We need our own electro-hydraulic operator for industrial folding doors, right-hand version first. It rides on the door panel and turns a telescopic arm. We sell through dealers, and their fitters hang it from a ladder, so keep it under 12 kg, self-contained and filled before it ships. Reckon on 2,500 a year. Doors weigh up to 250 kg and hang on their own hinges. I want 196 N m at the shaft over 205 degrees, with a full stroke inside 30 seconds. Wherever the door stops it must stay, power off, against that same torque either way. In a power cut one person must free it by hand, without tools. Fitters also need to set opening and closing force separately, down to less than half of full torque.

It goes between the cheeks of our existing bracket, 86 mm apart, on eight M8 screws, four from above and four from below. We'll drill and cut away the bracket to suit you. Limits are 650 mm long, 95 mm deep off the panel and 175 mm high over everything. The arm's ferrule has a 20 mm square hole, 28 mm deep, with an 8 mm cross pin 11 mm below its top; the shortest arm is 550 mm. Our wall controller gives 230 V, 50 Hz and up to 250 W on two switched lives, one per direction, with a 12.5 µF capacitor between them, and stops on a timer. It reads no position signals. The cord is 4 x 1 mm², up to 8 mm thick. Expect IP67, -20 to +70 °C on a sunny door, and half an hour of back-to-back strokes in the morning.

Works cost should stay under 350 euros. We're a hydraulics maker with a machine shop. Tooling has to pay for itself within two years at this volume, and two fitters assemble the lot.

---

**Torque between two cheeks**

The hard part is 196 N m from a body 86 mm high. The hinges carry the door, so the shaft sees torque and the arm's side load, 196 / 0.55 = 356 N at the shortest arm. The blow when a moving 250 kg door is stopped comes on top and must be worked out.

A rotary vane on the upright shaft is the obvious layout. At 95 mm deep, with a 4 mm wall and a 25 mm shaft, it still needs a vane 87 mm high at 30 bar with 13% lost to friction, before end covers. That doesn't fit between the cheeks, and a vane's square corners would leak while it should be locked. I choose a rack with a piston at each end, lying along the body and turning a pinion on the shaft. Its torque is the same at every angle, and round pistons take ordinary seals.

A simple gear pump with fixed side play leaks more as the pressure rises, so I hold it to 30 bar. I allow 13% for friction in seals, bush and teeth. An 80 mm bore has 5,027 mm², so 25 bar gives 12.6 kN gross and 10.9 kN at the teeth; on an 18 mm pitch radius that is 196 N m. A 70 mm bore would need nearly 33 bar. A bigger bore has no room: the liner is 84 mm outside, and the thickest tie rod clears it by 1.3 mm.

The pinion has 18 teeth of module 2 and is 40 mm over the tips. It drops in through a 41 mm bore whose axis is 23 mm behind the front face, which leaves a 2.5 mm wall. With 20 teeth the shaft moves 2 mm forward, the bore grows to 45 mm, and it breaks through the face. So the teeth work hard: 190 x 2.5 x √(10,900 / (37 x 36)) is about 1,360 MPa of contact stress. Rack and shaft are therefore 16MnCr5, case hardened. A bronze bush behind the rack takes the 4 kN that pushes it away from the pinion.

205 degrees on 18 mm is a 64.4 mm stroke. Stroke, piston (22 mm) and end spigot (8.5 mm) fill 94.9 mm of each 96 mm liner. A motor beside the cylinders would make the body some 160 mm deep, so tank, pump and motor follow in line.

**Clamping it, and feeding the far end**

Tie rods clamp the end casting and the valve block onto the liners. The two front rods can't run through, because they would cross the shaft's bore; four short ones screw into the centre casting instead. The rear ones run full length. The upper rear rod is hollow, with a 3.3 mm bore, and carries oil to the far cylinder. That saves an outside pipe that a ladder or a door edge could knock off. Its weakest ring has 21.6 mm², so 6 kN of preload gives about 280 MPa, which 42CrMo4 carries, as it yields near 900 when quenched and tempered.

**Staying put**

A brake on the motor wouldn't hold the door, because oil creeps back through the pump's clearances. I lock the oil at the cylinders: a spring-loaded ball closes each line, with a shuttle between them. Pump pressure lifts the feed ball and pushes the shuttle against the return ball. When the motor stops, both close. Holding 196 N m takes 22 bar.

Locked oil in the sun has nowhere to go, so each cylinder has a bought thermal valve to the tank, set at 40 bar. Four rods at 6 kN would let the joints lift at 24,000 / 5,027 = 4.8 MPa, or 48 bar. Tightening by torque can scatter by more than the sixth between, so preload and method must be settled before release. The thermal valve also caps the holding torque, friction aside, at 4 x 5,027 x 0.018 = 362 N m. The shaft's square then sees 362,000 / (0.208 x 19.9³) = 221 MPa of shear; the pin hole's notch and the teeth are still to be calculated for it.

For a power cut, a needle under the block joins the two cylinders. At 40 bar its 9 mm seal sees 254 N, which on M8 x 1 takes about 0.2 N m, or 6 N at the end of the 34 mm lever. A bonnet stops it after one turn, so nobody can unscrew it into a stream of oil. But the lever sits at ladder height, and nobody should climb beside a door that is about to swing free. A rod must bring its turn down to hand height; that passes the 175 mm limit, so the buyer has to agree.

Two screws on the front, red for opening and green for closing, set a ball valve each. They ship at 27 bar, bottom at 30 and meet a stop at 10. They lie on the pump's side of the lock, so setting them never loosens the door.

**Pump, motor and oil**

A stroke sweeps 324 cm³. In 30 s that is 0.65 l/min. Two gears of module 1, 17 teeth and 6.3 mm width sweep 0.67 cm³ a turn, 0.9 l/min at 1,350 rpm. I count on 0.85 after leakage, which gives 23 s and leaves room for wear and hot oil. Either port can be the inlet, so each has a suction valve well under the oil level.

The pump takes about 0.4 N m at 30 bar, and the bought 250 W motor gives 1.3. The surplus is for thick oil at -20 °C and the weak start of a capacitor-run motor. It runs in the oil, which carries heat to the tank wall, and a 120 °C cut-out guards the winding. The pistons displace equal volumes, so the tank level stays the same through a stroke.

The shaft has no stops or switches. The pistons bottom on the castings, and the relief valve passes the flow until the timer ends. That suits the controller and costs nothing, but every second of overrun heats the oil. It would also press on anyone caught by the door, and the lock would keep the pressure on. So the door needs a safety edge that makes the controller reverse; whether the controller can read one must be settled. The model below still lacks this and the longer reach of the hand release, and nothing may ship before both are in.

**Making 2,500 a year**

The centre, end, block, tank cap and motor shields are A356, gravity die cast. At this volume I expect the dies to be affordable where pressure-casting tools would not pay back in two years. Both shields come from one die. Castings need draft, and stock on every sealing face. The valve block is impregnated and leak-tested, because its passages run close together. The cost aim also decides the cylinders: they are honed steel pipe, so the castings need no pore-free 80 mm bores. The upper flange, where the seals sit, is brass; the blind lower one is aluminium. The tank is our own extrusion, sawn and faced. The terminal cover is moulded in PC-ABS.

Bearings, seals, balls, thermal valves, gland and connectors are bought. The cord enters from below through a gland into a dry terminal housing. An oil-tight socket takes the leads on to the motor, with a plug so that the cap comes off. Inside the operator no cable crosses a moving joint; the cord itself hangs in a loop to the moving door, so it has to be a flexible one.

**Putting it together**

Two fitters at 11 units a day have about 80 minutes for each. The valve block is built up as a unit of its own. Bush, rack, lower flange, shaft and upper flange go into the centre casting in that order, then the liners. Each piston enters its liner from the outer end, over a 3 mm ramp, and is screwed to the rack. Block, hollow rod, end casting and long rod follow, and the nuts are tightened crosswise. Pump, front shield, rotor, stator and rear shield stack onto the block; tank and cap slide over them. Each cylinder is bled at its own front plug, with the front turned up. For service, cap and tank come off without touching the cylinders.

**Check against the brief**

- Torque: met by calculation, 196 N m at about 25 bar, at both ends of travel; the 27 bar it ships with cover friction up to 19%. Friction is to be tested.
- Travel: met, 205 degrees. Stroke time: met by calculation, 23 s; hot oil to be tested.
- Holding: met by calculation for 196 N m either way, at 22 bar, while the oil keeps its temperature; cooling shrinks it by about 0.07% per °C, so a loaded door can creep a little over 205 x 0.0007 = 0.14 degrees with each, and the buyer must set a limit or the shaft needs a mechanical lock; slow drift, and the shaft's pin hole and teeth at 362 N m, are to be tested.
- Hand release: not met from the floor until the rod is there; by calculation, about 6 N at the lever, plus whatever the needle was tightened with; the push on the door is to be tested.
- Force setting: met by calculation, separate screws, down to about 79 N m at 10 bar; with a locked cylinder heated by the sun, the lowest setting is to be tested (see below).
- Size: met without that rod, 590 mm long, 86 mm deep, 155 mm high with the release open.
- Mass: met without the rod, 10.5 kg, or about 11.4 kg with a litre of oil; the rod must weigh less than the 0.6 kg that remain. Self-contained and filled: met.
- Supply and cord: met, as the motor is rated 250 W at 1.3 N m and the pump takes 0.4, and the gland takes 6.5 to 8 mm. Bracket and ferrule: met at nominal size, four M8 threads above and four below, 86 mm in 86 and 19.9 mm in 20, as a full 20 mm square would have no play; the tolerances of both, and with them the body's play between the cheeks, must still be set; the bracket needs openings for both flanges, the release, the filler and the gland.
- IP67, -20 to +70 °C and the morning rush: to be tested, the rush after a heat balance, as 250 W for half an hour are 450 kJ and NBR stands only about 100 °C.
- Works cost and tooling payback: not costed; both need quotes before any die is ordered. Assembly time: to be tested.

Three weak spots are mine. The liners' outer lips press on the cast aluminium with 24,000 / 234 = 102 MPa, so those seats must be checked for sinking. The shuttle has little to spare against a cylinder heated to 40 bar. At 8 mm it would have four times the area of the ball's 4 mm seat and need just over 10 bar to unlock, so at the lowest setting the motor might not free the door until the oil cools. It is therefore 9 mm, which needs only 40 x (4 / 9)² = 7.9 bar and leaves 2.4 mm of wall to the passage beside it; spring and valve tolerances can use up the 2.1 bar to spare, so unlocking a hot cylinder at the lowest setting is to be tested. And the pinion can't grow without moving the front face.

design.py (build123d, millimetres) builds the pieces and their assembly, and ends with product, the parts list, where each made piece names the folder of its shop programs. Its other words: bodies: what moves as one, the first standing still; joins: how the copies of a body hold; joints: a tree, each at 0 in the pose drawn; holds_by: the pair that keeps a setting, or hand, or load; stops: copies that meet at the end of a range; couples: gears, screws, belts and cables; followers: pushed along until they touch; springs: their two ends; cables: drawn only; order: each copy with the way it comes from, and how far; show: about six seconds of the product at work; stands: false if it is held, hung or bolted down; mounted: what a wall, door or bench holds; yearly: how many are made in a year; spec: the ratings, loads, sizes and flows of such a product; drives: what moves each axis; tools: tool points with their payload. Part 1 of 3:

FILE: design.py
"""Electro-hydraulic rotary operator for folding doors, right-hand, with a two-way lock.

x runs along the body toward the motor and is zero at the output shaft; y runs to the back; heights are
taken from the cylinder axis. Turned profiles are lists of (diameter, z); grooves are (diameter, from, to).
"""

import math
from functools import cache
from typing import NamedTuple

from build123d import *


UP, DOWN, AFT, FORE, BACK, FRONT = (0, 0, 1), (0, 0, -1), (1, 0, 0), (-1, 0, 0), (0, 1, 0), (0, -1, 0)
COARSE = {3: 0.5, 4: 0.7, 5: 0.8, 8: 1.25}


class Cut(NamedTuple):
    """One tool's share of a hole: drill, flat (a flat-bottomed drill), ream, bore, mill, tap, sink (a 60 degree lead-in) or cone (a 90 degree seat); the last two are d wide at that depth."""
    tool: str
    d: float
    depth: float
    pitch: float = 0


class Drilling(NamedTuple):
    name: str
    at: tuple
    along: tuple
    cuts: list


def tapped(d, depth, drilled, pitch=None):
    pitch = pitch or COARSE[d]
    return [Cut("drill", round(d - pitch + 0.01, 1), drilled), Cut("tap", d, depth, pitch)]


def reamed(d, depth):
    return [Cut("drill", round(d - 0.2, 1), depth + 1), Cut("ream", d, depth)]


def polar(radius, angle):
    return radius * math.cos(math.radians(angle)), radius * math.sin(math.radians(angle))


# ---- Body
AXIS_Z = 64
SIDE, CORNER_R = 86, 9
HALF = SIDE / 2
ROD_AT = HALF - CORNER_R
CORNERS = [(y, z) for y in (-ROD_AT, ROD_AT) for z in (-ROD_AT, ROD_AT)]
OIL_CORNER = (ROD_AT, ROD_AT)
DRAFT, CORE_DRAFT = 2, 3
STOCK = 1  # left on cast faces that are machined
MOUNT_Y, CENTRE_MOUNT = -9, (26, 13)
MOUNT_THREAD = tapped(8, 12, 14.5)  # M8 for the eight screws of the door bracket
PASSAGE = 3.3  # oil passages, and the core of their M4 plugs

# ---- Rack and pinion: 196 N m at 25 bar, 324 cm3 a stroke
SHAFT_Y, SWING, PARKED = -20, 205, 50
MODULE, TEETH, BACKLASH, PINION_HALF = 2, 18, 0.12, 19.4
PITCH_R = MODULE * TEETH / 2
PITCH_Y = SHAFT_Y + PITCH_R
STROKE = math.radians(SWING) * PITCH_R
RACK_X = 5 * math.pi * MODULE  # parked five teeth from the middle
RACK_GAPS = 15

# ---- Cylinders
BORE, LINER_D, LINER_FROM, LINER_TO = 80, 84, 34, 130
TORQUE, PRESSURE, STROKE_SECONDS = 196.2, 30, 23  # N m at the shaft, bar at most
SET_PRESSURE, LOCKED_PRESSURE = 27, 40  # bar at which the force screws are delivered, and at which a locked cylinder vents
PISTON_AREA = math.pi * BORE**2 / 4
THRUST = round(PRESSURE / 10 * PISTON_AREA)  # gross; seals, bush and teeth take about 13% of it
LINER_L = LINER_TO - LINER_FROM
LINER_OUTSIDE = [(LINER_D - 0.3, 0), (LINER_D, 0.15), (LINER_D, LINER_L - 0.1), (LINER_D - 0.2, LINER_L)]  # both ends seat metal to metal
LINER_MOUTH, LINER_RAMP = 82, 3  # at the outer end, where the piston goes in heel first, and then the spigot's O-ring
LINER_INSIDE = [(BORE + 0.6, 0), (BORE, 0.3), (BORE, LINER_L - LINER_RAMP), (LINER_MOUTH, LINER_L)]
SPIGOT_L, SPIGOT_D, SPIGOT_BORE = 8.5, BORE - 0.06, 70
SPIGOT_GROOVE = (76, LINER_RAMP + 0.6, LINER_RAMP + 3.9)  # for an O-ring 76 x 2.5

PISTON_D, PISTON_L = BORE - 0.4, 22
PISTON_OUTSIDE = [(PISTON_D - 1.6, 0), (PISTON_D, 0.8), (PISTON_D, PISTON_L - 0.8), (PISTON_D - 1.6, PISTON_L)]
GUIDE_GROOVE, SEAL_GROOVE = (77, 3, 8.7), (70, 11.5, 18)
PISTON_FLOOR, PISTON_HOLE = 13, 8.4
PISTON_DISH = [(63, PISTON_L), (60, PISTON_FLOOR + 2), (56, PISTON_FLOOR)]
PISTON_SOCKET = [(21.2, 0), (20, 1.2), (20, 7.3)]

RACK_D, RACK_SPIGOT_D, RACK_SPIGOT_L, RACK_FLAT, RACK_ROOT_R = 37.7, 19.96, 7, 53.5, 0.6
RACK_HALF = round(LINER_TO - SPIGOT_L - PISTON_L - STROKE / 2, 2)
RACK_END = RACK_HALF + RACK_SPIGOT_L
RACK_OUTSIDE = [(RACK_D, RACK_HALF - 1), (RACK_D - 2, RACK_HALF), (RACK_SPIGOT_D, RACK_HALF), (RACK_SPIGOT_D, RACK_END - 0.8), (RACK_SPIGOT_D - 1.6, RACK_END)]
RACK_GROOVE = (16.9, RACK_HALF + 2.2, RACK_HALF + 4.9)
RACK_THREAD = tapped(8, 14.5, 18.5)  # holds oil, and ends clear of the hardened flat

BUSH_SEAT, BUSH_L, BUSH_WINDOW, BUSH_WINDOW_TO = 44, 60, 43, 1.5
BUSH_OUTSIDE = [(BUSH_SEAT - 0.6, 0), (BUSH_SEAT + 0.08, 1), (BUSH_SEAT + 0.08, BUSH_L - 1), (BUSH_SEAT - 0.6, BUSH_L)]
BUSH_INSIDE = [(RACK_D + 1, 0), (RACK_D + 0.12, 0.5), (RACK_D + 0.12, BUSH_L - 0.5), (RACK_D + 1, BUSH_L)]  # closes by 0.05 when pressed in
BUSH_SHOULDER = 41  # the casting's bore beyond the bush, which is pressed home against it
KEY, KEY_L, KEY_AT, KEY_FLOOR, KEYWAY_TO = 3, 10, 6.2, 20.2, 23.5  # a DIN 6885 key in the bush's leading end clocks its window

# ---- Output shaft and its flanges
SHAFT_D, SHAFT_FOOT, SHAFT_TOP = 25, -42, 90
SQUARE, SQUARE_FROM, PIN_HOLE, PIN_Z = 19.9, 62, 8, 79  # takes the arm's ferrule with its 20 mm square hole
SQUARE_RAMP = 30  # degrees; the flats run out on ramps, over which the seals slide
PINION_D = MODULE * (TEETH + 2)
SHAFT_OUTSIDE = [(SHAFT_D - 2, SHAFT_FOOT), (SHAFT_D, SHAFT_FOOT + 1), (SHAFT_D, -PINION_HALF), (PINION_D - 2, -PINION_HALF), (PINION_D, 1 - PINION_HALF),
                 (PINION_D, PINION_HALF - 1), (PINION_D - 2, PINION_HALF), (SHAFT_D, PINION_HALF), (SHAFT_D, SHAFT_TOP - 6), (SHAFT_D - 11, SHAFT_TOP)]
CENTRE_HOLE = 5
FLANGE, FLANGE_R, FLANGE_SCREW_AT = 46, 5, 18
UPPER_PLATE, LOWER_PLATE, BOSS_D, BOSS_TOP = 5, 7.5, 38, 11
FLANGE_SCREWS = [(x, y) for x in (-FLANGE_SCREW_AT, FLANGE_SCREW_AT) for y in (-FLANGE_SCREW_AT, FLANGE_SCREW_AT)]
FLANGE_HOLES = [Drilling("screw hole", (x, y, 0), UP, [Cut("drill", 5.5, 10)]) for x, y in FLANGE_SCREWS]
PILOT_SEAT, PILOT_L, NEEDLE_D, NEEDLE_L = 41, 22.5, 32, 20
PILOT_OUTSIDE = [(PILOT_SEAT - 1.6, -PILOT_L), (PILOT_SEAT - 0.04, 0.8 - PILOT_L), (PILOT_SEAT - 0.04, 0)]
PILOT_GROOVE = (37.8, -5.7, -3)
SEAL_TO, LOWER_BORE_TO = 2, 2
NEEDLE_SEAT = NEEDLE_D - 0.04  # R6, for a drawn cup in a soft housing
NEEDLE_MOUTH = [(NEEDLE_SEAT + 0.8, -PILOT_L), (NEEDLE_SEAT, 0.4 - PILOT_L)]
UPPER_INSIDE = [*NEEDLE_MOUTH, (NEEDLE_SEAT, SEAL_TO), (SHAFT_D + 0.4, SEAL_TO), (SHAFT_D + 0.4, BOSS_TOP)]
WIPER_GROOVE = (28.3, 7.2, 9.85)  # an O-ring 25 x 2 at the mouth keeps rain off the journal, and holds grease over the lip seal
LOWER_INSIDE = [*NEEDLE_MOUTH, (NEEDLE_SEAT, NEEDLE_L - PILOT_L), (SHAFT_D + 2, NEEDLE_L - PILOT_L), (SHAFT_D + 2, LOWER_BORE_TO)]

# ---- Centre casting
CENTRE_HALF, CENTRE_BACK, LUG_TO, ROD_BOSS_D = 33, 28, 43, 13
LINER_SEAT, CENTRE_EDGE_R = LINER_FROM, 2
CORED_Y, CORED_WEB = 30.5, 3
CENTRE_HOLES = [
    Drilling("vent", (CORED_WEB, CORED_Y, 0), FORE, [Cut("drill", 6, 2 * CORED_WEB + 1)]),  # the air behind one piston passes to the other
    *[Drilling("flange screw", (x, SHAFT_Y + y, s * HALF), (0, 0, -s), tapped(5, 12.5, 15.5)) for s in (1, -1) for x, y in FLANGE_SCREWS],
    *[Drilling("bracket screw", (x, CENTRE_MOUNT[1], s * HALF), (0, 0, -s), MOUNT_THREAD) for s in (1, -1) for x in (-CENTRE_MOUNT[0], CENTRE_MOUNT[0])],
    *[Drilling("tie rod", (s * LUG_TO, -ROD_AT, z), (-s, 0, 0), tapped(8, 18.5, 21.5)) for s in (1, -1) for z in (-ROD_AT, ROD_AT)],
]

# ---- Tie rods, drawn to 6 kN each; the upper rear one is hollow and feeds the far cylinder
ROD_D, ROD_FROM, ROD_TO, SHORT_ROD_L, ROD_THREAD, ROD_WASHER = 8, -156, 153, 126, 22, 1.2
END_NUT_SEAT, BLOCK_FLANGE = -17, 14  # where the washers bear, from the liners' ends
LONG_ROD_L = ROD_TO - ROD_FROM
OIL_ROD_D, OIL_ROD_SEAT, OIL_ROD_SEAM = 9.52, 9.6, (9, 106, 107.1)
OIL_ROD_NOSE, NOSE_SEAT, NOSE_FROM = 8.52, 8.6, 10  # rod and bore step down past the port, so that the outer O-ring passes it untouched
OIL_ROD_ENDS = {1: (ROD_TO, LINER_TO + BLOCK_FLANGE - 0.3), -1: (-ROD_FROM, LINER_TO - END_NUT_SEAT - 0.3)}  # tip and shoulder; the washers keep the ports in line
PORT_X, PORT_Z = 8.5, 29.5  # where the castings' passages meet the hollow rod, from the liner's end
OIL_ROD_GROOVES = [(7.2, 132.5, 134.5), (7.2, 136.5, LINER_TO + NOSE_FROM), (6.2, 141, 143)]
OIL_ROD_RELIEF = {s: (6.3, shoulder, shoulder + 2) for s, (_, shoulder) in OIL_ROD_ENDS.items()}
OIL_ROD_PORTS = [Drilling("port", (OIL_ROD_D / 2, 0, s * (LINER_TO + PORT_X)), FORE, [Cut("drill", 2.5, 11)]) for s in (1, -1)]
PLUG_DEPTH = 6
OIL_ROD_STEPS = [Cut("bore", OIL_ROD_SEAT, NOSE_FROM), Cut("sink", OIL_ROD_SEAT + 1, 0), Cut("sink", NOSE_SEAT + 0.9, NOSE_FROM)]  # each O-ring has its own lead-in

# ---- End casting: x = 0 at the liner's end
END_COLLAR, END_PLATE, END_FLOOR, END_TIP = -16, -20, -13, -33
END_BAR_Z, END_BAR_D, END_BAR_Y, END_RIB_Z = 18.5, 13, (-27, 24), 6
BLEED_BOSS_D, BLEED_Y = 18, -30
PLUG_SEAT = 4
PLUG_PORT = [Cut("drill", 9, 14.5), Cut("flat", 14.5, PLUG_SEAT), Cut("tap", 10, 12.5, 1)]  # M10 x 1 port for a DIN 908 plug
END_HOLES = [
    *[Drilling("nut seat", (END_PLATE, y, z), AFT, [Cut("flat", 21, END_NUT_SEAT - END_PLATE)]) for y, z in CORNERS],
    *[Drilling("tie rod", (END_PLATE, y, z), AFT, [Cut("drill", 8.5, 23)]) for y, z in CORNERS if (y, z) != OIL_CORNER],
    Drilling("oil rod", (0, *OIL_CORNER), FORE, [*reamed(NOSE_SEAT, 2 - END_PLATE), *OIL_ROD_STEPS]),
]
END_SIDE_HOLES = [
    *[Drilling("bracket screw", (-9, MOUNT_Y, s * HALF), (0, 0, -s), MOUNT_THREAD) for s in (1, -1)],
    Drilling("feed", (-PORT_X, HALF, PORT_Z), FRONT, tapped(4, 5.5, 27)),
    Drilling("bleed port", (END_COLLAR + 1, -HALF, 0), BACK, PLUG_PORT),
    Drilling("bleed passage", (-7, BLEED_Y, 0), FORE, [Cut("drill", PASSAGE, 8)]),
    *[Drilling("bar end", (END_TIP + END_BAR_D / 2, END_BAR_Y[0], z), BACK, [Cut("drill", 4.2, 10)]) for z in (-END_BAR_Z, END_BAR_Z)],
]

# ---- Tank
TANK_FROM, TANK_L, TANK_WALL = 170, 210, 3
TANK_OUTSIDE, TANK_INSIDE = (SIDE, SIDE), (SIDE - 2 * TANK_WALL, SIDE - 2 * TANK_WALL)
GASKET, TANK_GAP = 1, 0.9  # as cut, and as clamped
PAD, PAD_R = SIDE - 2 * TANK_WALL - 0.4, CORNER_R - TANK_WALL + 0.4  # locates the tank
TANK_ROD_D, TANK_ROD_FROM, TANK_ROD_L, TANK_ROD_THREAD = 5, 158, 235, 16  # studs in the block; the dome nuts take 5 mm of their 6
BOND, BOND_RIB, BOND_SLIT = (-35.5, 26), 7.3, 1.7  # a screw port along the tank's inside takes its earth lead
BOND_FROM, BOND_TO = 3, TANK_L - 9  # cut back for the pad, and for the lug
BOND_HOLE = Drilling("earth screw", (*BOND, BOND_TO), DOWN, [Cut("tap", 4, 9, COARSE[4])])

# ---- Valve block: x = 0 at the liner's end
TANK_FLANGE, BLOCK_PAD, WAIST = 33, 42, 22
BLOCK_FACE = TANK_FROM - TANK_GAP - LINER_TO
NUT_POCKET_FROM, NUT_POCKET_FLOOR, NUT_POCKET_R = 25, 25.5, 2.4
LOCK, RELEASE, FILLER, SPARE = (16, 12), (29, -3.5), (32.3, 18.5), (29, -1)
LOCK_BOSS_D, FILLER_BOSS_D, SPARE_BOSS_D = 24, 14.5, 11
RELIEF_X, VALVE_Z = 30, 13
RELIEF_D, RELIEF_STOP, RELIEF_SEAT_Y, RETURN_Y = 13, 13.9, -14, -21  # depths and seats
RELIEF_ROOM, RELIEF_ROOM_FROM = 7.2, 24.6  # too narrow for the ball to fall past its seat
INSERT_D, INSERT_COLLAR, INSERT_L = 6, 1.2, 5.2  # the relief valves' brass seats
STOP_SCREW, STOP_Y, STOP_SEAT = 3, -34.5, 1  # a screw from the tank's side keeps each pressure screw in
THERMAL, THERMAL_L = [(7, 30.2), (12, -30.2)], 15  # valves that vent the far and the near cylinder to the tank, past the lock
SHUTTLE_D, SEAT_D, SEAT_FROM, SEAT_TO, CAP_SEAT = 9, 12, 17, 25, 40.3
RELEASE_SEAT_Z, RELEASE_CONE, RELEASE_PITCH, BONNET_SEAT = -24, 3.9, 1, -42.5
PUMP_SCREWS, PUMP_DOWELS = [(-20, 0), (20, 17), (20, -17)], [(8, 22.5), (8, -22.5)]
BYPASS_X, DROP_Y, RISER_Y = 7, 25, 1  # the far cylinder's way to the release
BYPASS_FAR, BYPASS_NEAR = (-0.5, -26.2), (-5, -20)  # where the two cylinders reach the needle, under and over its seat

LOCK_HOLES = [
    Drilling("shuttle bore", (*LOCK, HALF), DOWN, reamed(SHUTTLE_D, HALF + SEAT_FROM + 2)),
    *[Drilling("lock valve", (*LOCK, s * HALF), (0, 0, -s), [
        Cut("flat", 15, HALF - SEAT_TO), Cut("bore", SEAT_D, HALF - SEAT_FROM), Cut("sink", SEAT_D + 1, HALF - SEAT_TO), Cut("mill", 21.4, HALF - CAP_SEAT + 0.1),
        Cut("mill", 19.2, HALF - CAP_SEAT + 1.2), Cut("tap", 16, 12.7, 1)]) for s in (1, -1)],
]
RELEASE_HOLE = Drilling("release valve", (*RELEASE, -HALF), UP, [
    Cut("flat", 7, HALF + RELEASE_SEAT_Z), Cut("tap", 8, 17.4, RELEASE_PITCH), Cut("flat", 11, 9.8), Cut("tap", 12, 8.3, 1), Cut("flat", 16.5, HALF + BONNET_SEAT)])
RELEASE_SEAT = Drilling("release seat", (*RELEASE, -HALF), UP, [*reamed(PASSAGE, HALF + BYPASS_NEAR[1] - 0.3), Cut("cone", RELEASE_CONE, HALF + RELEASE_SEAT_Z)])
RELIEF_HOLES = [Drilling("relief valve", (RELIEF_X, -HALF, z), BACK, [
    Cut("flat", 9, RELIEF_ROOM_FROM), Cut("bore", RELIEF_D, RELIEF_STOP), Cut("sink", RELIEF_D + 1, 0), Cut("tap", 10, 23, 1)]) for z in (VALVE_Z, -VALVE_Z)]
RELIEF_ROOMS = [Drilling("room for the ball", (RELIEF_X, -HALF, z), BACK, [Cut("flat", RELIEF_ROOM, HALF + RELIEF_SEAT_Y + INSERT_COLLAR)]) for z in (VALVE_Z, -VALVE_Z)]
RELIEF_FEEDS = [Drilling("relief seat and feed", (RELIEF_X, -HALF, z), BACK, [
    Cut("drill", INSERT_D - 0.2, HALF + LOCK[1] - 1.2), Cut("ream", INSERT_D, HALF + RELIEF_SEAT_Y + INSERT_L + 1), Cut("sink", RELIEF_ROOM + 1, RELIEF_ROOM_FROM)]) for z in (VALVE_Z, -VALVE_Z)]
GUARD_HOLES = [
    *[Drilling("thermal valve", (BLOCK_PAD, y, z), FORE, [Cut("drill", 3, 22), Cut("flat", 7, THERMAL_L), Cut("tap", 8, 11, 1)]) for y, z in THERMAL],
    *[Drilling("stop screw", (BLOCK_PAD, STOP_Y, z), FORE, [*tapped(STOP_SCREW, 7.5, 9), Cut("flat", 6, STOP_SEAT)]) for z in (VALVE_Z, -VALVE_Z)],
]
TANK_SIDE_HOLES = [
    *[Drilling("tank rod", (BLOCK_PAD, y, z), FORE, tapped(TANK_ROD_D, 11.6, 13)) for y, z in CORNERS],
    *[Drilling("pump screw", (BLOCK_PAD, y, z), FORE, tapped(5, 12.5, 15.5)) for y, z in PUMP_SCREWS],
    *[Drilling("dowel", (BLOCK_PAD, y, z), FORE, reamed(3.98, 6)) for y, z in PUMP_DOWELS],
    *[Drilling("pump port", (BLOCK_PAD, LOCK[1], z), FORE, [Cut("drill", 4.2, BLOCK_PAD - LOCK[0])]) for z in (VALVE_Z, -VALVE_Z)],
    *[Drilling("relief return", (BLOCK_PAD, RETURN_Y, z), FORE, [Cut("drill", 4.2, BLOCK_PAD - RELIEF_X)]) for z in (VALVE_Z, -VALVE_Z)],
]
JACK_SIDE_HOLES = [
    *[Drilling("tie rod", (0, y, z), AFT, [Cut("drill", 8.5, BLOCK_FLANGE + 2)]) for y, z in CORNERS if (y, z) != OIL_CORNER],
    Drilling("oil rod", (0, *OIL_CORNER), AFT, [*reamed(NOSE_SEAT, BLOCK_FLANGE + 2), *OIL_ROD_STEPS]),
    Drilling("near cylinder feed", (0, LOCK[1], -PORT_Z), AFT, [Cut("drill", 4.2, LOCK[0] - 4)]),
]
BLOCK_PASSAGES = [
    Drilling("far cylinder feed", (PORT_X, HALF, PORT_Z), FRONT, tapped(4, 5.5, HALF - LOCK[1])),
    Drilling("bypass drop", (BYPASS_X, DROP_Y, HALF), DOWN, tapped(5, 7, HALF - 1)),
    Drilling("bypass across", (BYPASS_X, HALF, 0), FRONT, tapped(5, 7, HALF - RISER_Y)),
    Drilling("bypass riser", (BYPASS_X, RISER_Y, -HALF), UP, tapped(5, 7, HALF - 1)),
    Drilling("bypass along", (BLOCK_PAD, *BYPASS_FAR), FORE, tapped(5, 7, BLOCK_PAD - BYPASS_X)),
    Drilling("near cylinder bypass", (0, *BYPASS_NEAR), AFT, [Cut("drill", PASSAGE, RELEASE[0])]),
    Drilling("bleed port", (PORT_X, -HALF, 0), BACK, PLUG_PORT),
    Drilling("near cylinder bleed", (0, BLEED_Y, 0), AFT, [Cut("drill", PASSAGE, PORT_X)]),
    Drilling("filler", (*FILLER, HALF), DOWN, [*tapped(8, 10, 15, 1), Cut("flat", 12.2, 1.5)]),
    Drilling("filler passage", (BLOCK_PAD, FILLER[1], 32.5), FORE, [Cut("drill", 5, BLOCK_PAD - FILLER[0])]),  # over the oil, which is filled to 27 above the axis
    *[Drilling("bracket screw", (8, MOUNT_Y, s * HALF), (0, 0, -s), MOUNT_THREAD) for s in (1, -1)],
]

# ---- Lock: two balls, and a shuttle that lifts the one on the return side
CHECK_BALL, CHECK_HOLE, CHECK_SPRING_D, CHECK_WIRE, CHECK_SPRING_L, CHECK_FREE = 6, 4, 5, 0.4, 8, 9.5
CHECK_POCKET, CHECK_ROOM = 5.3, 7
CHECK_RISE = math.sqrt(CHECK_BALL**2 - CHECK_HOLE**2) / 2
CHECK_NEST = math.sqrt(CHECK_BALL**2 - (CHECK_SPRING_D - 2 * CHECK_WIRE)**2) / 2
LOCK_BALL_Z = SEAT_TO + CHECK_RISE
LOCK_SPRING_TO = round(LOCK_BALL_Z + CHECK_NEST + CHECK_SPRING_L, 2)
BALL_LIFT, VALVE_LIFT, SHUTTLE_GAP = 1.6, 1, 0.5
BALL_STOP = round(LOCK_BALL_Z + BALL_LIFT + math.sqrt(CHECK_BALL**2 - CHECK_POCKET**2) / 2, 2)
SHUTTLE_TIP = round(LOCK_BALL_Z - CHECK_BALL / 2 - SHUTTLE_GAP, 2)
SHUTTLE_OUTSIDE = [(SHUTTLE_D - 0.03, 7.5), (SHUTTLE_D - 1, 8), (4.5, 8), (4.5, 12), (2.2, 14), (2.2, SHUTTLE_TIP - 0.3), (1.6, SHUTTLE_TIP)]
SEAT_OUTSIDE = [(SEAT_D - 1, SEAT_FROM), (SEAT_D - 0.04, SEAT_FROM + 0.5), (SEAT_D - 0.04, SEAT_TO - 0.3), (SEAT_D - 0.6, SEAT_TO)]
SEAT_GROOVE = (9.6, SEAT_FROM + 3, SEAT_FROM + 5)
CAP_D, CAP_THREAD_FROM, CAP_TOP = 21, 31.8, HALF - 0.2  # the foot clamps the seat; the head stays under the door bracket
CAP_OUTSIDE = [(10.4, SEAT_TO), (11, SEAT_TO + 0.3), (11, CAP_THREAD_FROM), (14.4, CAP_THREAD_FROM), (16, CAP_THREAD_FROM + 0.8), (16, CAP_SEAT), (CAP_D, CAP_SEAT), (CAP_D, CAP_TOP - 0.5), (CAP_D - 1, CAP_TOP)]
CAP_RELIEF = (14.6, CAP_SEAT - 2, CAP_SEAT)
CAP_BORE = Drilling("ball and spring", (0, 0, SEAT_TO), UP, [Cut("flat", CHECK_ROOM, BALL_STOP - SEAT_TO), Cut("flat", CHECK_POCKET, LOCK_SPRING_TO - SEAT_TO)])
CAP_HOLES = [
    Drilling("oil way", (5.5, 0, SEAT_TO + 2.7), FORE, [Cut("drill", PASSAGE, 13)]),
    *[Drilling("pin spanner", (x, 0, CAP_TOP), DOWN, [Cut("drill", 3, 3)]) for x in (-5, 5)],
]

# ---- Relief valves: z = 0 at the screw's slotted face
RELIEF_FACE_Y, RELIEF_SCREW_L, RELIEF_POCKET_TO, SLOT, SLOT_DEPTH = -42, 20, -9, 1.6, 1.8
RELIEF_HEAD, RELIEF_BACK = 12.5, 2.3  # turned back by this much, to 10 bar, it meets its stop screw
RELIEF_TRAVEL = RELIEF_STOP - HALF - RELIEF_FACE_Y - RELIEF_HEAD  # the head bottoms at 30 bar
RELIEF_OUTSIDE = [(8.6, -RELIEF_SCREW_L), (10, 0.7 - RELIEF_SCREW_L), (10, -RELIEF_HEAD), (RELIEF_D - 1, -RELIEF_HEAD), (RELIEF_D - 0.08, 0.5 - RELIEF_HEAD), (RELIEF_D - 0.08, -0.5), (RELIEF_D - 1, 0)]
RELIEF_GROOVES = [(10.6, -4.6, -2.6), (8.6, -RELIEF_HEAD - 1.8, -RELIEF_HEAD)]
STOP_GROOVE = (9.6, RELIEF_FACE_Y - STOP_Y - STOP_SCREW / 2 - RELIEF_BACK, -5.4)
INSERT_OUTSIDE = [(INSERT_D - 0.6, -INSERT_L), (INSERT_D + 0.05, 0.8 - INSERT_L), (INSERT_D + 0.05, -INSERT_COLLAR), (RELIEF_ROOM - 0.2, -INSERT_COLLAR), (RELIEF_ROOM - 0.2, 0)]
RELIEF_BALL, RELIEF_SPRING_D, RELIEF_WIRE, RELIEF_FREE = 5, 6, 0.9, 19.45  # set to 27 bar; a turn of the screw is 7.4 bar
RELIEF_POCKET = Drilling("spring pocket", (0, 0, -RELIEF_SCREW_L), UP, [Cut("flat", 6.4, RELIEF_SCREW_L + RELIEF_POCKET_TO)])
RELIEF_BALL_Y = RELIEF_SEAT_Y - math.sqrt(RELIEF_BALL**2 - PASSAGE**2) / 2
RELIEF_SPRING_Y = RELIEF_BALL_Y - math.sqrt(RELIEF_BALL**2 - (RELIEF_SPRING_D - 2 * RELIEF_WIRE)**2) / 2
RELIEF_SPRING_L = round(RELIEF_SPRING_Y - RELIEF_FACE_Y + RELIEF_POCKET_TO, 2)

# ---- Thermal valves: z = 0 at the block's pad
THERMAL_THREAD, THERMAL_NOSE, THERMAL_SEAT, THERMAL_HOLE, THERMAL_BALL = 9, (4.5, 0.8), -12, 2, 3
THERMAL_BALL_Z = THERMAL_SEAT + math.sqrt(THERMAL_BALL**2 - THERMAL_HOLE**2) / 2

# ---- Release needle, the bonnet that stops it after one turn, and its lever, under the block
LEVER_Z, SPINDLE_END, LEVER_SEAT, LEVER_FLAT = -58, -64, 7, 2.6  # the lever swings under the heads of the bracket's screws
RELEASE_BORE, COLLAR_Z, SPINDLE_THREAD, POINT_D = 9, -39.5, (-26.4, -33.2), 5.6
POINT_FOOT = RELEASE_SEAT_Z - (POINT_D - RELEASE_CONE) / 2
SPINDLE_GROOVES = [(6.7, SPINDLE_THREAD[1] - 1.6, SPINDLE_THREAD[1]), (6.6, -37.7, -35.7)]
SPINDLE_OUTSIDE = [(LEVER_SEAT - 1, SPINDLE_END), (LEVER_SEAT - 0.05, SPINDLE_END + 0.5), (LEVER_SEAT - 0.05, COLLAR_Z), (RELEASE_BORE - 0.06, COLLAR_Z),
                   (RELEASE_BORE - 0.06, SPINDLE_GROOVES[0][1] - 0.3), (8, SPINDLE_GROOVES[0][1]), (8, SPINDLE_THREAD[0] - 0.7), (6.6, SPINDLE_THREAD[0]),
                   (POINT_D, SPINDLE_THREAD[0]), (POINT_D, POINT_FOOT), (POINT_D - 3.6, POINT_FOOT + 1.8)]
BONNET_HEX, BONNET_HEAD, BONNET_FACE, BONNET_THREAD_FROM, BONNET_TIP = 15.87, 2.5, BONNET_SEAT - 1.5, -36.2, -34
BONNET_FOOT, BONNET_STOP = BONNET_FACE - BONNET_HEAD, COLLAR_Z - RELEASE_PITCH
BONNET_OUTSIDE = [(12, BONNET_FACE), (12, BONNET_THREAD_FROM - 0.65), (10.7, BONNET_THREAD_FROM), (10.7, BONNET_TIP)]
BONNET_RELIEF = (10.7, BONNET_FACE, BONNET_FACE + 1.6)
BONNET_INSIDE = [(RELEASE_BORE + 0.6, BONNET_TIP), (RELEASE_BORE, BONNET_TIP - 0.7), (RELEASE_BORE, BONNET_STOP), (LEVER_SEAT + 0.1, BONNET_STOP), (LEVER_SEAT + 0.1, BONNET_FOOT)]
LEVER_HUB_D, LEVER_TAIL, LEVER_REACH = 11, -8, 34
LEVER_OUTSIDE = [(LEVER_HUB_D - 1, LEVER_TAIL), (LEVER_HUB_D, LEVER_TAIL + 0.5), (LEVER_HUB_D, 10), (9.5, 11), (9.5, LEVER_REACH - 1), (7.5, LEVER_REACH)]
LEVER_NECK = (5.5, 11, 23)
LEVER_HOLES = [
    Drilling("spindle", (0, LEVER_HUB_D / 2, 0), FRONT, [Cut("drill", LEVER_SEAT, 14)]),
    Drilling("clamp screw", (0, 0, LEVER_TAIL), UP, tapped(4, 7, 9)),
]

# ---- Gear pump, 0.67 cm3 a turn and 0.85 l/min: z along the motor from the block's pad, x to the back
PUMP_X, PUMP_T, PUMP_HALF = LINER_TO + BLOCK_PAD, 18, 27
PUMP_FRONT, PUMP_NOSE, PUMP_CORNER_R = -10, (-25, 5), 4
PUMP_SIDE = [(30, PUMP_HALF), (PUMP_FRONT, PUMP_HALF), (PUMP_FRONT, PUMP_NOSE[1]), PUMP_NOSE]
PUMP_OUTLINE = PUMP_SIDE + [(x, -y) for x, y in PUMP_SIDE[::-1]]
GEAR_MODULE, GEAR_TEETH, GEAR_POCKET, GEAR_BACKLASH, DRIVE_HEX, IDLER_PIN = 1, 17, 6.3, 0.06, 6, 6
GEAR_APART, GEAR_D, GEAR_W = GEAR_MODULE * GEAR_TEETH, GEAR_MODULE * (GEAR_TEETH + 2), GEAR_POCKET - 0.03  # each pair is ground to suit its pocket
GEAR_BORE = GEAR_D + 0.08
GEAR_BEARING, JOURNAL_IN, JOURNAL_OUT, HEX_PLAY = 10, 7, 4.5, 0.2  # the drive gear runs in body and shield; the motor's hexagon floats in it and only turns it
GEAR_JOURNAL = GEAR_BEARING - 0.03
DRIVE_GEAR_OUTSIDE = [(GEAR_JOURNAL - 0.8, -JOURNAL_IN), (GEAR_JOURNAL, 0.4 - JOURNAL_IN), (GEAR_JOURNAL, 0), (GEAR_D, 0), (GEAR_D, GEAR_W), (GEAR_JOURNAL, GEAR_W),
                      (GEAR_JOURNAL, GEAR_W + JOURNAL_OUT - 0.4), (GEAR_JOURNAL - 0.8, GEAR_W + JOURNAL_OUT)]
# Oil that is trapped between two tooth contacts leaves by grooves in the floor, which lie one base pitch apart along the line of action
TRAP_FROM, TRAP_W, TRAP_L, TRAP_DEPTH, TRAP_R = round(math.pi * GEAR_MODULE * math.cos(math.radians(20))**2 / 2, 1), 4, 5.5, 1, 1
PUMP_SLOT, PUMP_SLOT_W = [(GEAR_APART / 2, 6), (LOCK[1], VALVE_Z)], 4.8
SUCTION, INLET_L = (15.5, 7.5), 13  # both inlets lie well under the oil
SUCTION_WIRE, SUCTION_FREE = 0.3, 8.8  # opens at 0.07 bar
SUCTION_BALL = PUMP_FRONT + INLET_L + CHECK_RISE
SUCTION_FLOOR = round(SUCTION_BALL + math.sqrt(CHECK_BALL**2 - (CHECK_SPRING_D - 2 * SUCTION_WIRE)**2) / 2 + CHECK_SPRING_L, 2)
PUMP_HOLES = [
    *[Drilling("screw", (x, y, PUMP_T), DOWN, [Cut("drill", 5.5, PUMP_T + 1)]) for x, y in PUMP_SCREWS],
    *[Drilling("dowel", (x, y, PUMP_T), DOWN, reamed(4.02, PUMP_T + 1)) for x, y in PUMP_DOWELS],
    *[Drilling("port", (LOCK[1], y, PUMP_T), DOWN, [Cut("drill", 4.2, PUMP_T + 1)]) for y in (VALVE_Z, -VALVE_Z)],
    Drilling("idler pin", (GEAR_APART, 0, PUMP_T), DOWN, reamed(IDLER_PIN - 0.02, 14.5)),
    Drilling("gear's bearing", (0, 0, PUMP_T), DOWN, reamed(GEAR_BEARING, PUMP_T + 0.5)),
]
PUMP_SEAL_SEATS = [Drilling("O-ring seat", (LOCK[1], y, 0), UP, [Cut("flat", 8.2, 1.2)]) for y in (VALVE_Z, -VALVE_Z)]
SUCTION_HOLES = [Drilling("suction valve", (PUMP_FRONT, s * SUCTION[0], SUCTION[1]), AFT, [
    Cut("flat", CHECK_ROOM, LOCK[1] - 0.5 - PUMP_FRONT), Cut("flat", CHECK_POCKET, SUCTION_FLOOR - PUMP_FRONT), Cut("tap", 8, 11.5, 1)]) for s in (1, -1)]
INLET_HEX, INLET_HEAD, INLET_THREAD, STRAINER_D, STRAINER_T = 11.11, 4, 9.7, 8, 1
INLET_OUTSIDE = [(6.7, -INLET_L), (6.7, -INLET_THREAD), (8, 0.65 - INLET_THREAD), (8, 0)]
INLET_RELIEF = (6.7, -1.6, 0)
INLET_INSIDE = [(STRAINER_D - 0.09, INLET_HEAD), (STRAINER_D - 0.09, INLET_HEAD - 1.5), (7, INLET_HEAD - 1.5), (CHECK_HOLE, 1)]

# ---- Motor: z = 0 at a shield's outer face
SHIELD_D, SHIELD_FLOOR, SHIELD_SEAT, SHIELD_RIM, HUB_D = 79, 6, 26, 29, 29
STATOR_D, STATOR_BORE, STACK, WINDING_L, ROTOR_D = 75, 44, 100, 12, 43.4
BEARING_BORE, BEARING_D, BEARING_W, WAVE = 8, 22, 7, 1.5  # bearing 608
SHIELD_X = PUMP_X + PUMP_T
STATOR_X = SHIELD_X + SHIELD_SEAT
MOTOR_END = STATOR_X + STACK + SHIELD_SEAT
STUDS = [polar(34, a) for a in (0, 90, 180, 270)]
OIL_WINDOWS = [polar(30, a) for a in (115, 155, 205, 245)]
SHIELD_INSIDE = [(STATOR_D + 0.8, SHIELD_RIM), (STATOR_D + 0.04, SHIELD_RIM - 0.4), (STATOR_D + 0.04, SHIELD_SEAT)]
HUB_TOP = SHIELD_FLOOR + BEARING_W + 2
HUB_INSIDE = [(BEARING_D + 0.8, HUB_TOP), (BEARING_D, HUB_TOP - 0.4), (BEARING_D, SHIELD_FLOOR), (17, SHIELD_FLOOR), (17, SHIELD_FLOOR - 0.6)]
SHAFT_WAY, WINDOW_D = 8.2, 7
WINDOW_HOLES = [Drilling("oil window", (x, y, 0), UP, [Cut("drill", WINDOW_D, SHIELD_FLOOR + 1)]) for x, y in OIL_WINDOWS]
FRONT_SHIELD_HOLES = [
    *WINDOW_HOLES,
    *[Drilling("pump screw", (x, y, 0), UP, [Cut("drill", 5.5, SHIELD_FLOOR + 1)]) for x, y in PUMP_SCREWS],
    *[Drilling("dowel", (x, y, 0), UP, reamed(4.02, SHIELD_FLOOR + 1)) for x, y in PUMP_DOWELS],
    Drilling("idler pin", (GEAR_APART, 0, 0), UP, [Cut("flat", IDLER_PIN + 0.1, 3.5)]),
    Drilling("gear's bearing", (0, 0, 0), UP, [*reamed(GEAR_BEARING, SHIELD_FLOOR + 1), Cut("cone", GEAR_BEARING + 0.6, 0)]),
    *[Drilling("stud", (x, y, SHIELD_SEAT), DOWN, tapped(4, 11.5, 14)) for x, y in STUDS],
]
REAR_SHIELD_HOLES = [*WINDOW_HOLES, *[Drilling("stud", (x, y, 0), UP, [Cut("drill", 4.5, SHIELD_SEAT + 1)]) for x, y in STUDS]]
ROTOR_SHAFT_X, HEX_L = SHIELD_X - 3, 8.4  # the hexagon's shoulder stays 0.9 off the gear
STUD_OUT = 5
FRONT_SHOULDER = SHIELD_X + SHIELD_FLOOR + BEARING_W - ROTOR_SHAFT_X
REAR_SHOULDER = MOTOR_END - SHIELD_FLOOR - WAVE - BEARING_W - ROTOR_SHAFT_X
ROTOR_SHAFT_L, ROTOR_SEAT, JOURNAL = REAR_SHOULDER + BEARING_W, 12, BEARING_BORE + 0.008
# The rotor is shrunk on at 450 C, against a fixture's stop, and has cooled before the bearings are pressed on
ROTOR_SHAFT_OUTSIDE = [(5.4, 0), (7.4, 1), (7.4, FRONT_SHOULDER - BEARING_W - 0.6), (JOURNAL, FRONT_SHOULDER - BEARING_W), (JOURNAL, FRONT_SHOULDER), (11, FRONT_SHOULDER),
                       (ROTOR_SEAT + 0.03, FRONT_SHOULDER + 1.5), (ROTOR_SEAT + 0.03, REAR_SHOULDER - 1.5), (11, REAR_SHOULDER), (JOURNAL, REAR_SHOULDER),
                       (JOURNAL, ROTOR_SHAFT_L - 0.5), (BEARING_BORE - 1, ROTOR_SHAFT_L)]

# ---- Tank cap with its terminal housing: x = 0 at the gasket
CAP_X, CAP_PLATE, CAP_PAD, NECK_TO = TANK_FROM + TANK_L + TANK_GAP, 6.5, 3, 23
NECK, NECK_INSIDE, NECK_R = (43, 63), (36, 56), 10
CAP_BARS = [(21.5, 13, 13.5), (-21.5, 13, 13.5), (9.7, 6, 11.5), (-9.7, 6, 11.5), (0, 8.5, 12.5)]  # height, diameter, x of the centre
TOP_BOSS, TOP_RIB_Y, GUSSET_Z = (14, -10), -21.5, 20
GLAND_X, GLAND_Y, GLAND_FACE, GLAND_L, GLAND_THREAD = 13.7, 2, -33.5, 12, 6.5
GLAND_BOSS, GLAND_ROOM = 17, 22  # the plate is hollowed for a 15 mm socket
GLAND_BORE, CORD_CORE = 8, 2.4  # for a flexible cord H05RN-F 4G1, and one of its cores
CAP_NUT_SEAT = CAP_PLATE - 0.4
POSTS, POST_D = [(9.5, 15), (9.5, -15)], 8
LEAD_IN, TERMINAL, TERMINAL_X, WAY, EARTH, EARTH_X = (-5, 18), (-4, 0), 13, 8, (-2, -13), 11
LEAD_PITCH, LEAD_THREAD, SOCKET_L, PLUG_L, LUG_T, LUG_WASHER = 2.6, 11, 10, 6, 0.8, 0.5
POLES = [(-LEAD_PITCH, 0), (0, 0), (LEAD_PITCH, 0), (0, LEAD_PITCH)]  # opening, common, closing, earth
CAP_OUTER_HOLES = [
    *[Drilling("tank rod", (CAP_PLATE, y, z), FORE, [Cut("drill", 5.5, CAP_PLATE + CAP_PAD + 1), Cut("flat", 10.5, CAP_PLATE - CAP_NUT_SEAT)]) for y, z in CORNERS],
    *[Drilling("cover screw", (NECK_TO, y, z), FORE, tapped(3, 7.5, 10)) for y, z in POSTS],
    Drilling("terminal screw", (TERMINAL_X, TERMINAL[0] + WAY / 2, 0), FORE, tapped(3, 7, 9)),
    Drilling("earth screw", (EARTH_X, *EARTH), FORE, tapped(4, 8, 10)),
]
ROD_FUNNELS = [Drilling("tank rod", (-CAP_PAD, y, z), AFT, [Cut("sink", 7.5, 0)]) for y, z in CORNERS]
CAP_SIDE_HOLES = [
    Drilling("lead-through", (-CAP_PAD, *LEAD_IN), AFT, tapped(12, 13, 14, 1.5)),  # M12 x 1.5
    Drilling("cable gland", (GLAND_X, GLAND_Y, GLAND_FACE - 1), UP, [*tapped(12, 10, 10.5, 1.5), Cut("flat", GLAND_BOSS + 1, 1)]),  # M12 x 1.5 to EN 60423
    Drilling("top boss", (*TOP_BOSS, 41), DOWN, [Cut("drill", 6.8, 6)]),
    *[Drilling("bar end", (x, -HALF, z), BACK, [Cut("drill", round(d * 0.4, 1), 11)]) for z, d, x in CAP_BARS if d > 8],
]
COVER_FOAM, COVER_GAP = 3, 2  # the gasket as cut, and with the cover down on its posts: 25 N squeeze it
COVER_X, COVER_L, COVER_WALL, COVER_EDGE_R = CAP_X + NECK_TO + COVER_GAP, 21.1, 2.5, 8
COVER, COVER_BAND, BAND_L, SKIRT, COVER_SCREW_SEAT = (43.5, 64), (46, 66), 3.3, 2.7, 2.8
COVER_RING = (6.6, 1.2)  # seat of the O-ring that seals each screw


# ======== Sketches and features that several pieces share

def outline(points, plane=Plane.XY, radius=0):
    with BuildSketch(plane) as sketch:
        Polygon(*points, align=None)
        if radius:
            fillet(sketch.vertices(), radius)
    return sketch.sketch.face()


def rounded(width, height, radius, plane=Plane.XY, at=(0, 0)):
    with BuildSketch(plane) as sketch, Locations(at):
        RectangleRounded(width, height, radius)
    return sketch.sketch.face()


def disc(d, plane=Plane.XY, at=(0, 0)):
    with BuildSketch(plane) as sketch, Locations(at):
        Circle(d / 2)
    return sketch.sketch.face()


def across(x):
    """The plane square to the body at x; its own x is the body's y."""
    return Plane.YZ.offset(x)


def level(z):
    return Plane.XY.offset(z)


def facing(origin, way):
    return Plane(origin=origin, x_dir=BACK if way[0] else AFT, z_dir=way)


def raised(face, way, length, taper=0.0, mode=Mode.ADD):
    """Extrudes a face along one of the six ways; a positive taper narrows it."""
    face = face if face.normal_at().dot(Vector(way)) > 0 else -face
    return extrude(face, length, taper=taper, mode=mode)


def turned(profile, inside=None, plane=Plane.XY, mode=Mode.ADD):
    """Revolves a profile about the plane's z, down to the axis or to a second profile."""
    inside = inside or [(0, profile[0][1]), (0, profile[-1][1])]
    points = dict.fromkeys((d / 2, z) for d, z in [*profile, *inside[::-1]])
    section = outline(points, Plane(origin=plane.origin, x_dir=plane.x_dir, z_dir=-plane.y_dir))
    return revolve(section, Axis(plane.origin, plane.z_dir), mode=mode)


def ring(outer, inner, z0, z1, plane=Plane.XY, mode=Mode.ADD):
    return turned([(outer, z0), (outer, z1)], [(inner, z0), (inner, z1)], plane, mode)


def grooved(outer, *grooves, plane=Plane.XY):
    for d, z0, z1 in grooves:
        ring(outer + 1, d, z0, z1, plane, Mode.SUBTRACT)


def both_ends(profile):
    return [(d, -z) for d, z in profile[::-1]] + profile


def drilled(*holes):
    tools = []
    for hole in holes:
        for cut in hole.cuts:
            with BuildPart() as tool:
                point = {"drill": [(0, cut.depth + 0.3 * cut.d)], "sink": [(cut.d - 2, cut.depth + math.sqrt(3))], "cone": [(cut.d - 2, cut.depth + 1)]}.get(cut.tool, [])
                turned([(cut.d, -STOCK), (cut.d, cut.depth), *point], plane=facing(hole.at, hole.along))
            tools.append(tool.part)
    add(tools, mode=Mode.SUBTRACT)


def bar(start, way, length, d, root, pull):
    """A round-backed cast rib from start along way. Its flanks spread, and its ends slope, to a wall that lies root behind its axis."""
    r, slope, lean = d / 2, math.radians(CORE_DRAFT), math.tan(math.radians(DRAFT))
    start, way, pull = Vector(start), Vector(way), Vector(pull)
    foot, touch = r / math.cos(slope) + root * math.tan(slope), (r * math.sin(slope), r * math.cos(slope))
    with BuildPart() as rib:
        with BuildSketch(Plane(origin=start, x_dir=pull, z_dir=way)):
            with BuildLine():
                Polyline(touch, (-root, foot), (-root, -foot), (touch[0], -touch[1]))
                ThreePointArc((touch[0], -touch[1]), (r, 0), touch)
            make_face()
        extrude(amount=length)
        split(bisect_by=Plane(origin=start - pull * (root + 0.1), z_dir=way - pull * lean))
        split(bisect_by=Plane(origin=start + way * length - pull * (root + 0.1), z_dir=-way - pull * lean))
    return rib.part


def gear_outline(module, teeth, backlash, plane):
    """Involute teeth of 20 degrees, the first on the plane's x."""
    pitch_r, angle = module * teeth / 2, math.radians(20)
    base_r, tip_r, root_r = pitch_r * math.cos(angle), pitch_r + module, pitch_r - 1.25 * module
    involute = lambda a: math.degrees(math.tan(a) - a)
    half = math.degrees((math.pi * module / 2 - backlash) / (2 * pitch_r)) + involute(angle)
    flank = [(r, half - involute(math.acos(base_r / r))) for r in (base_r + (tip_r - base_r) * (k / 5)**1.5 for k in range(6))]
    step = 360 / teeth
    hollow = [(root_r, half + step / 8), (root_r + 0.14 * module, half + step / 20), (root_r + 0.5 * module, half)]
    with BuildSketch(plane) as sketch:
        with BuildLine():
            for mid in (k * step for k in range(teeth)):
                for side in (-1, 1):
                    ThreePointArc(*[polar(r, mid + side * a) for r, a in hollow])
                    Spline(*[polar(r, mid + side * a) for r, a in [hollow[-1], *flank]])
                ThreePointArc(*[polar(tip_r, mid + side * flank[-1][1]) for side in (-1, 0, 1)])
                ThreePointArc(*[polar(root_r, mid + a) for a in (hollow[0][1], step / 2, step - hollow[0][1])])
        make_face()
    return sketch.sketch.face()


def cut_teeth(module, teeth, backlash, z0, z1):
    gaps = disc(module * (teeth + 4), level(z0)) - gear_outline(module, teeth, backlash, level(z0))
    extrude(gaps, z1 - z0, dir=UP, mode=Mode.SUBTRACT)


def hexagon(flats, z=0):
    return outline([polar(flats / math.sqrt(3), a) for a in range(0, 360, 60)], level(z))


def lean(length, angle=DRAFT):
    return length * math.tan(math.radians(angle))


def cast_spigot(way):
    """The ring that enters a liner, and the land that the liner seats on, with their stock."""
    turned([(LINER_D + 0.6, -1), (LINER_D + 0.4, STOCK), (SPIGOT_D + 2.6, STOCK), (SPIGOT_D + 2.1, SPIGOT_L + STOCK)], plane=facing((0, 0, 0), way))


def turn_spigot(way):
    plane = facing((0, 0, 0), way)
    profile = [(2 * SIDE, 0), (SPIGOT_D, 0), (SPIGOT_D, SPIGOT_L - 0.8), (SPIGOT_D - 1, SPIGOT_L), (0, SPIGOT_L), (0, SPIGOT_L + 2)]
    turned(profile, [(2 * SIDE, SPIGOT_L + 2)], plane, Mode.SUBTRACT)
    grooved(SPIGOT_D, SPIGOT_GROOVE, plane=plane)


def mill_pad(face, way):
    """The gasket face round the pad that locates the tank."""
    frame = rounded(SIDE + 4, SIDE + 4, 2, across(face)) - rounded(PAD, PAD, PAD_R, across(face))
    extrude(frame, 5, dir=way, mode=Mode.SUBTRACT)


# ======== Castings

@cache
def centre_blank():
    top, seat = HALF + STOCK, LINER_SEAT + STOCK
    with BuildPart() as part:
        back = CENTRE_BACK + lean(top, CORE_DRAFT)
        raised(outline([(-HALF, -top), (CENTRE_BACK, -top), (back, 0), (CENTRE_BACK, top), (-HALF, top)], across(-CENTRE_HALF), 2), AFT, 2 * CENTRE_HALF)
        fillet(part.edges().filter_by(Axis.Z).group_by(Axis.Y)[0], CENTRE_EDGE_R - 0.1)
        raised(disc(SIDE - 0.6, across(-CENTRE_HALF)), AFT, 2 * CENTRE_HALF)
        for s in (1, -1):
            way, wall, lug = (s, 0, 0), across(s * CENTRE_HALF), LUG_TO - CENTRE_HALF
            raised(disc(LINER_D + 0.8, wall), way, seat - CENTRE_HALF, 20)
            for t in (1, -1):
                raised(disc(ROD_BOSS_D, wall, (-ROD_AT, t * ROD_AT)), way, lug, CORE_DRAFT)
                for lug_outline in ([(-33, 42), (-18, 42), (-18, 37), (-25, 30), (-33, 33)], [(-42, 33), (-42, 19), (-36.5, 19), (-30, 25), (-33, 33)],
                                    [(27, 42), (18, 42), (18, 37), (27, 30.6)]):
                    raised(outline([(y, t * z) for y, z in lug_outline], wall, 1.2), way, lug, CORE_DRAFT)
            raised(rounded(10, 34, 4.5, across(s * seat), (CORED_Y, 0)), (-s, 0, 0), seat - CORED_WEB, 2, Mode.SUBTRACT)
        for t in (1, -1):
            down, face = (0, 0, -t), level(t * top)
            turned([(PILOT_SEAT - 2.6, 0), (PILOT_SEAT - 0.8, top)], plane=facing((0, SHAFT_Y, 0), (0, 0, t)), mode=Mode.SUBTRACT)
            raised(rounded(34, 17, 3, face, (0, 15)), down, 15, CORE_DRAFT, Mode.SUBTRACT)
            for s in (1, -1):
                raised(rounded(6, 30, 2.5, face, (s * 27, -11)), down, 7, CORE_DRAFT, Mode.SUBTRACT)
    return part.part

def make_centre_casting():
    with BuildPart() as part:
        add(centre_blank())
        for s in (1, -1):
            raised(rounded(2 * SIDE, 2 * SIDE, 1, level(s * HALF)), (0, 0, s), 2, mode=Mode.SUBTRACT)
            ring(LINER_D + 0.1, 0, LINER_SEAT, LUG_TO + 1, facing((0, 0, 0), (s, 0, 0)), Mode.SUBTRACT)
        turned([(BUSH_SHOULDER + 1.2, -LINER_SEAT), (BUSH_SHOULDER, 0.6 - LINER_SEAT), (BUSH_SHOULDER, -BUSH_L / 2), (BUSH_SEAT, -BUSH_L / 2),
                (BUSH_SEAT, LINER_SEAT - 0.6), (BUSH_SEAT + 1.2, LINER_SEAT)], plane=facing((0, 0, 0), AFT), mode=Mode.SUBTRACT)
        Box(2 * LINER_SEAT, KEYWAY_TO, KEY + 0.1, align=(Align.CENTER, Align.MIN, Align.CENTER), mode=Mode.SUBTRACT)
        turned(both_ends([(PILOT_SEAT, HALF - 0.6), (PILOT_SEAT + 1.2, HALF)]), plane=facing((0, SHAFT_Y, 0), UP), mode=Mode.SUBTRACT)
        drilled(*CENTRE_HOLES)
    return part.part


@cache
def end_blank():
    parting, collar = across(END_COLLAR), STOCK - END_COLLAR
    with BuildPart() as part:
        raised(rounded(SIDE, SIDE, CORNER_R, parting), FORE, END_COLLAR - END_PLATE, DRAFT)
        raised(disc(SIDE - 0.1, parting), AFT, collar - 1, DRAFT)
        for y, z in CORNERS:
            raised(disc(2 * CORNER_R - 0.1, parting, (y, z)), AFT, collar, DRAFT)
        raised(rounded(12, 14, 2, parting, (HALF - 6.1, PORT_Z - 1)), AFT, collar, DRAFT)  # pad for the feed's plug
        cast_spigot(AFT)
        for s in (1, -1):
            add(bar((-9, MOUNT_Y, s * 30), (0, 0, s), HALF - 30, 14, -9 - END_COLLAR, AFT))
        for pull in (AFT, FORE):
            add(bar((END_COLLAR, -HALF, 0), BACK, 18.5, BLEED_BOSS_D, 0, pull))
        axis_x = END_TIP + END_BAR_D / 2
        for s in (1, -1):
            for y in (END_BAR_Y[0], END_BAR_Y[1] - 15):
                add(bar((axis_x, y, s * END_BAR_Z), BACK, 15, END_BAR_D, END_PLATE - axis_x, FORE))
            add(bar((axis_x, END_BAR_Y[0] + 5, s * END_BAR_Z), BACK, 40, 7, END_PLATE - axis_x, FORE))
            add(bar((axis_x, -24, s * END_RIB_Z), BACK, 58, 3.5, END_PLATE - axis_x, FORE))
            raised(disc(11, across(END_PLATE), (35, s * 17.5)), FORE, END_PLATE - END_TIP, CORE_DRAFT)
        for y in (-23, 34):
            add(bar((axis_x - 1, y, -END_BAR_Z), UP, 2 * END_BAR_Z, 4, END_PLATE - axis_x + 1, FORE))
        raised(disc(SPIGOT_BORE + 0.6, across(SPIGOT_L + STOCK)), FORE, SPIGOT_L + STOCK - END_FLOOR, CORE_DRAFT, Mode.SUBTRACT)
        for s in (1, -1):
            add(bar((-9, MOUNT_Y, s * 23), (0, 0, s), 14, 14, -9 - END_FLOOR, AFT))
        raised(rounded(14, 17, 5, across(END_FLOOR), (BLEED_Y - 1, 0)), AFT, -7 - END_FLOOR, CORE_DRAFT)
    return part.part


def make_end_casting():
    with BuildPart() as part:
        add(end_blank())
        turn_spigot(AFT)
        drilled(*END_HOLES, *END_SIDE_HOLES)
    return part.part


@cache
def block_blank():
    pocket = TANK_FLANGE - BLOCK_FLANGE
    with BuildPart() as part:
        raised(rounded(SIDE, SIDE, CORNER_R, across(-STOCK)), AFT, BLOCK_FACE + 2 * STOCK)
        raised(rounded(PAD + 2.6, PAD + 2.6, PAD_R + 1, across(BLOCK_FACE)), AFT, BLOCK_PAD + STOCK - BLOCK_FACE, CORE_DRAFT)
        cast_spigot(FORE)
        raised(disc(SPIGOT_BORE + 0.6, across(-SPIGOT_L - STOCK)), AFT, SPIGOT_L + STOCK + 1, CORE_DRAFT, Mode.SUBTRACT)
        high = HALF - WAIST
        for s, web, bosses, (near, far) in ((1, (-1, 22.5), [(SPARE, SPARE_BOSS_D), (FILLER, FILLER_BOSS_D)], (10, 19)), (-1, (-13, 21), [], (8.5, 20))):
            gap = [(BLOCK_FLANGE + 0.9, s * WAIST), (TANK_FLANGE - 0.9, s * WAIST), (TANK_FLANGE - 0.2, s * HALF), (BLOCK_FLANGE + 0.2, s * HALF)]
            raised(outline(gap, Plane.XZ.offset(HALF)), BACK, SIDE, mode=Mode.SUBTRACT)
            section = [(web[0] - lean(high), s * WAIST), (web[1] + lean(high), s * WAIST), (web[1], s * HALF), (web[0], s * HALF)]
            raised(outline(section, across(BLOCK_FLANGE)), AFT, pocket)
            for place, d in [(LOCK, LOCK_BOSS_D), *bosses]:
                turned([(d + 2 * lean(high), WAIST), (d, HALF)], plane=facing((*place, 0), (0, 0, s)))
            raised(rounded(16, far - near, 2, Plane.XZ.offset(HALF), (11.5, s * (near + far) / 2)), BACK, 5, CORE_DRAFT, Mode.SUBTRACT)
        raised(disc(5, level(HALF), SPARE), DOWN, 2, 10, Mode.SUBTRACT)
        raised(outline([(18.5, -5.5), (37, 0), (18.5, 5.5)], Plane.XZ.offset(HALF), 1.6), BACK, 4, CORE_DRAFT, Mode.SUBTRACT)
        raised(rounded(pocket, 34, 4, Plane.XZ.offset(-HALF), (BLOCK_FLANGE + pocket / 2, 0)), FRONT, 17, CORE_DRAFT, Mode.SUBTRACT)
    return part.part


def make_valve_block():
    pocket = TANK_FLANGE - BLOCK_FLANGE
    with BuildPart() as part:
        add(block_blank())
        turn_spigot(FORE)
        raised(rounded(SIDE, SIDE, 1, across(BLOCK_PAD)), AFT, 2, mode=Mode.SUBTRACT)
        mill_pad(BLOCK_FACE, AFT)
        for y, z in CORNERS:
            seat = rounded(pocket, 30, NUT_POCKET_R, level(math.copysign(NUT_POCKET_FLOOR, z)), (BLOCK_FLANGE + pocket / 2, math.copysign(NUT_POCKET_FROM + 15, y)))
            raised(seat, UP if z > 0 else DOWN, 25, mode=Mode.SUBTRACT)
        drilled(*LOCK_HOLES, RELEASE_HOLE, RELEASE_SEAT, *RELIEF_HOLES, *RELIEF_ROOMS, *RELIEF_FEEDS)
        drilled(*TANK_SIDE_HOLES, *GUARD_HOLES, *JACK_SIDE_HOLES, *BLOCK_PASSAGES)
    return part.part


def cap_gusset(z):
    """A web from the plate's back edge up to the terminal housing."""
    with BuildPart() as web:
        raised(rounded(23, 5, 2, across(CAP_PLATE), (30.5, z)), AFT, 14, CORE_DRAFT)
        split(bisect_by=Plane(origin=(CAP_PLATE + 3, HALF - 1, 0), z_dir=(-2, -1, 0)))
    return web.part
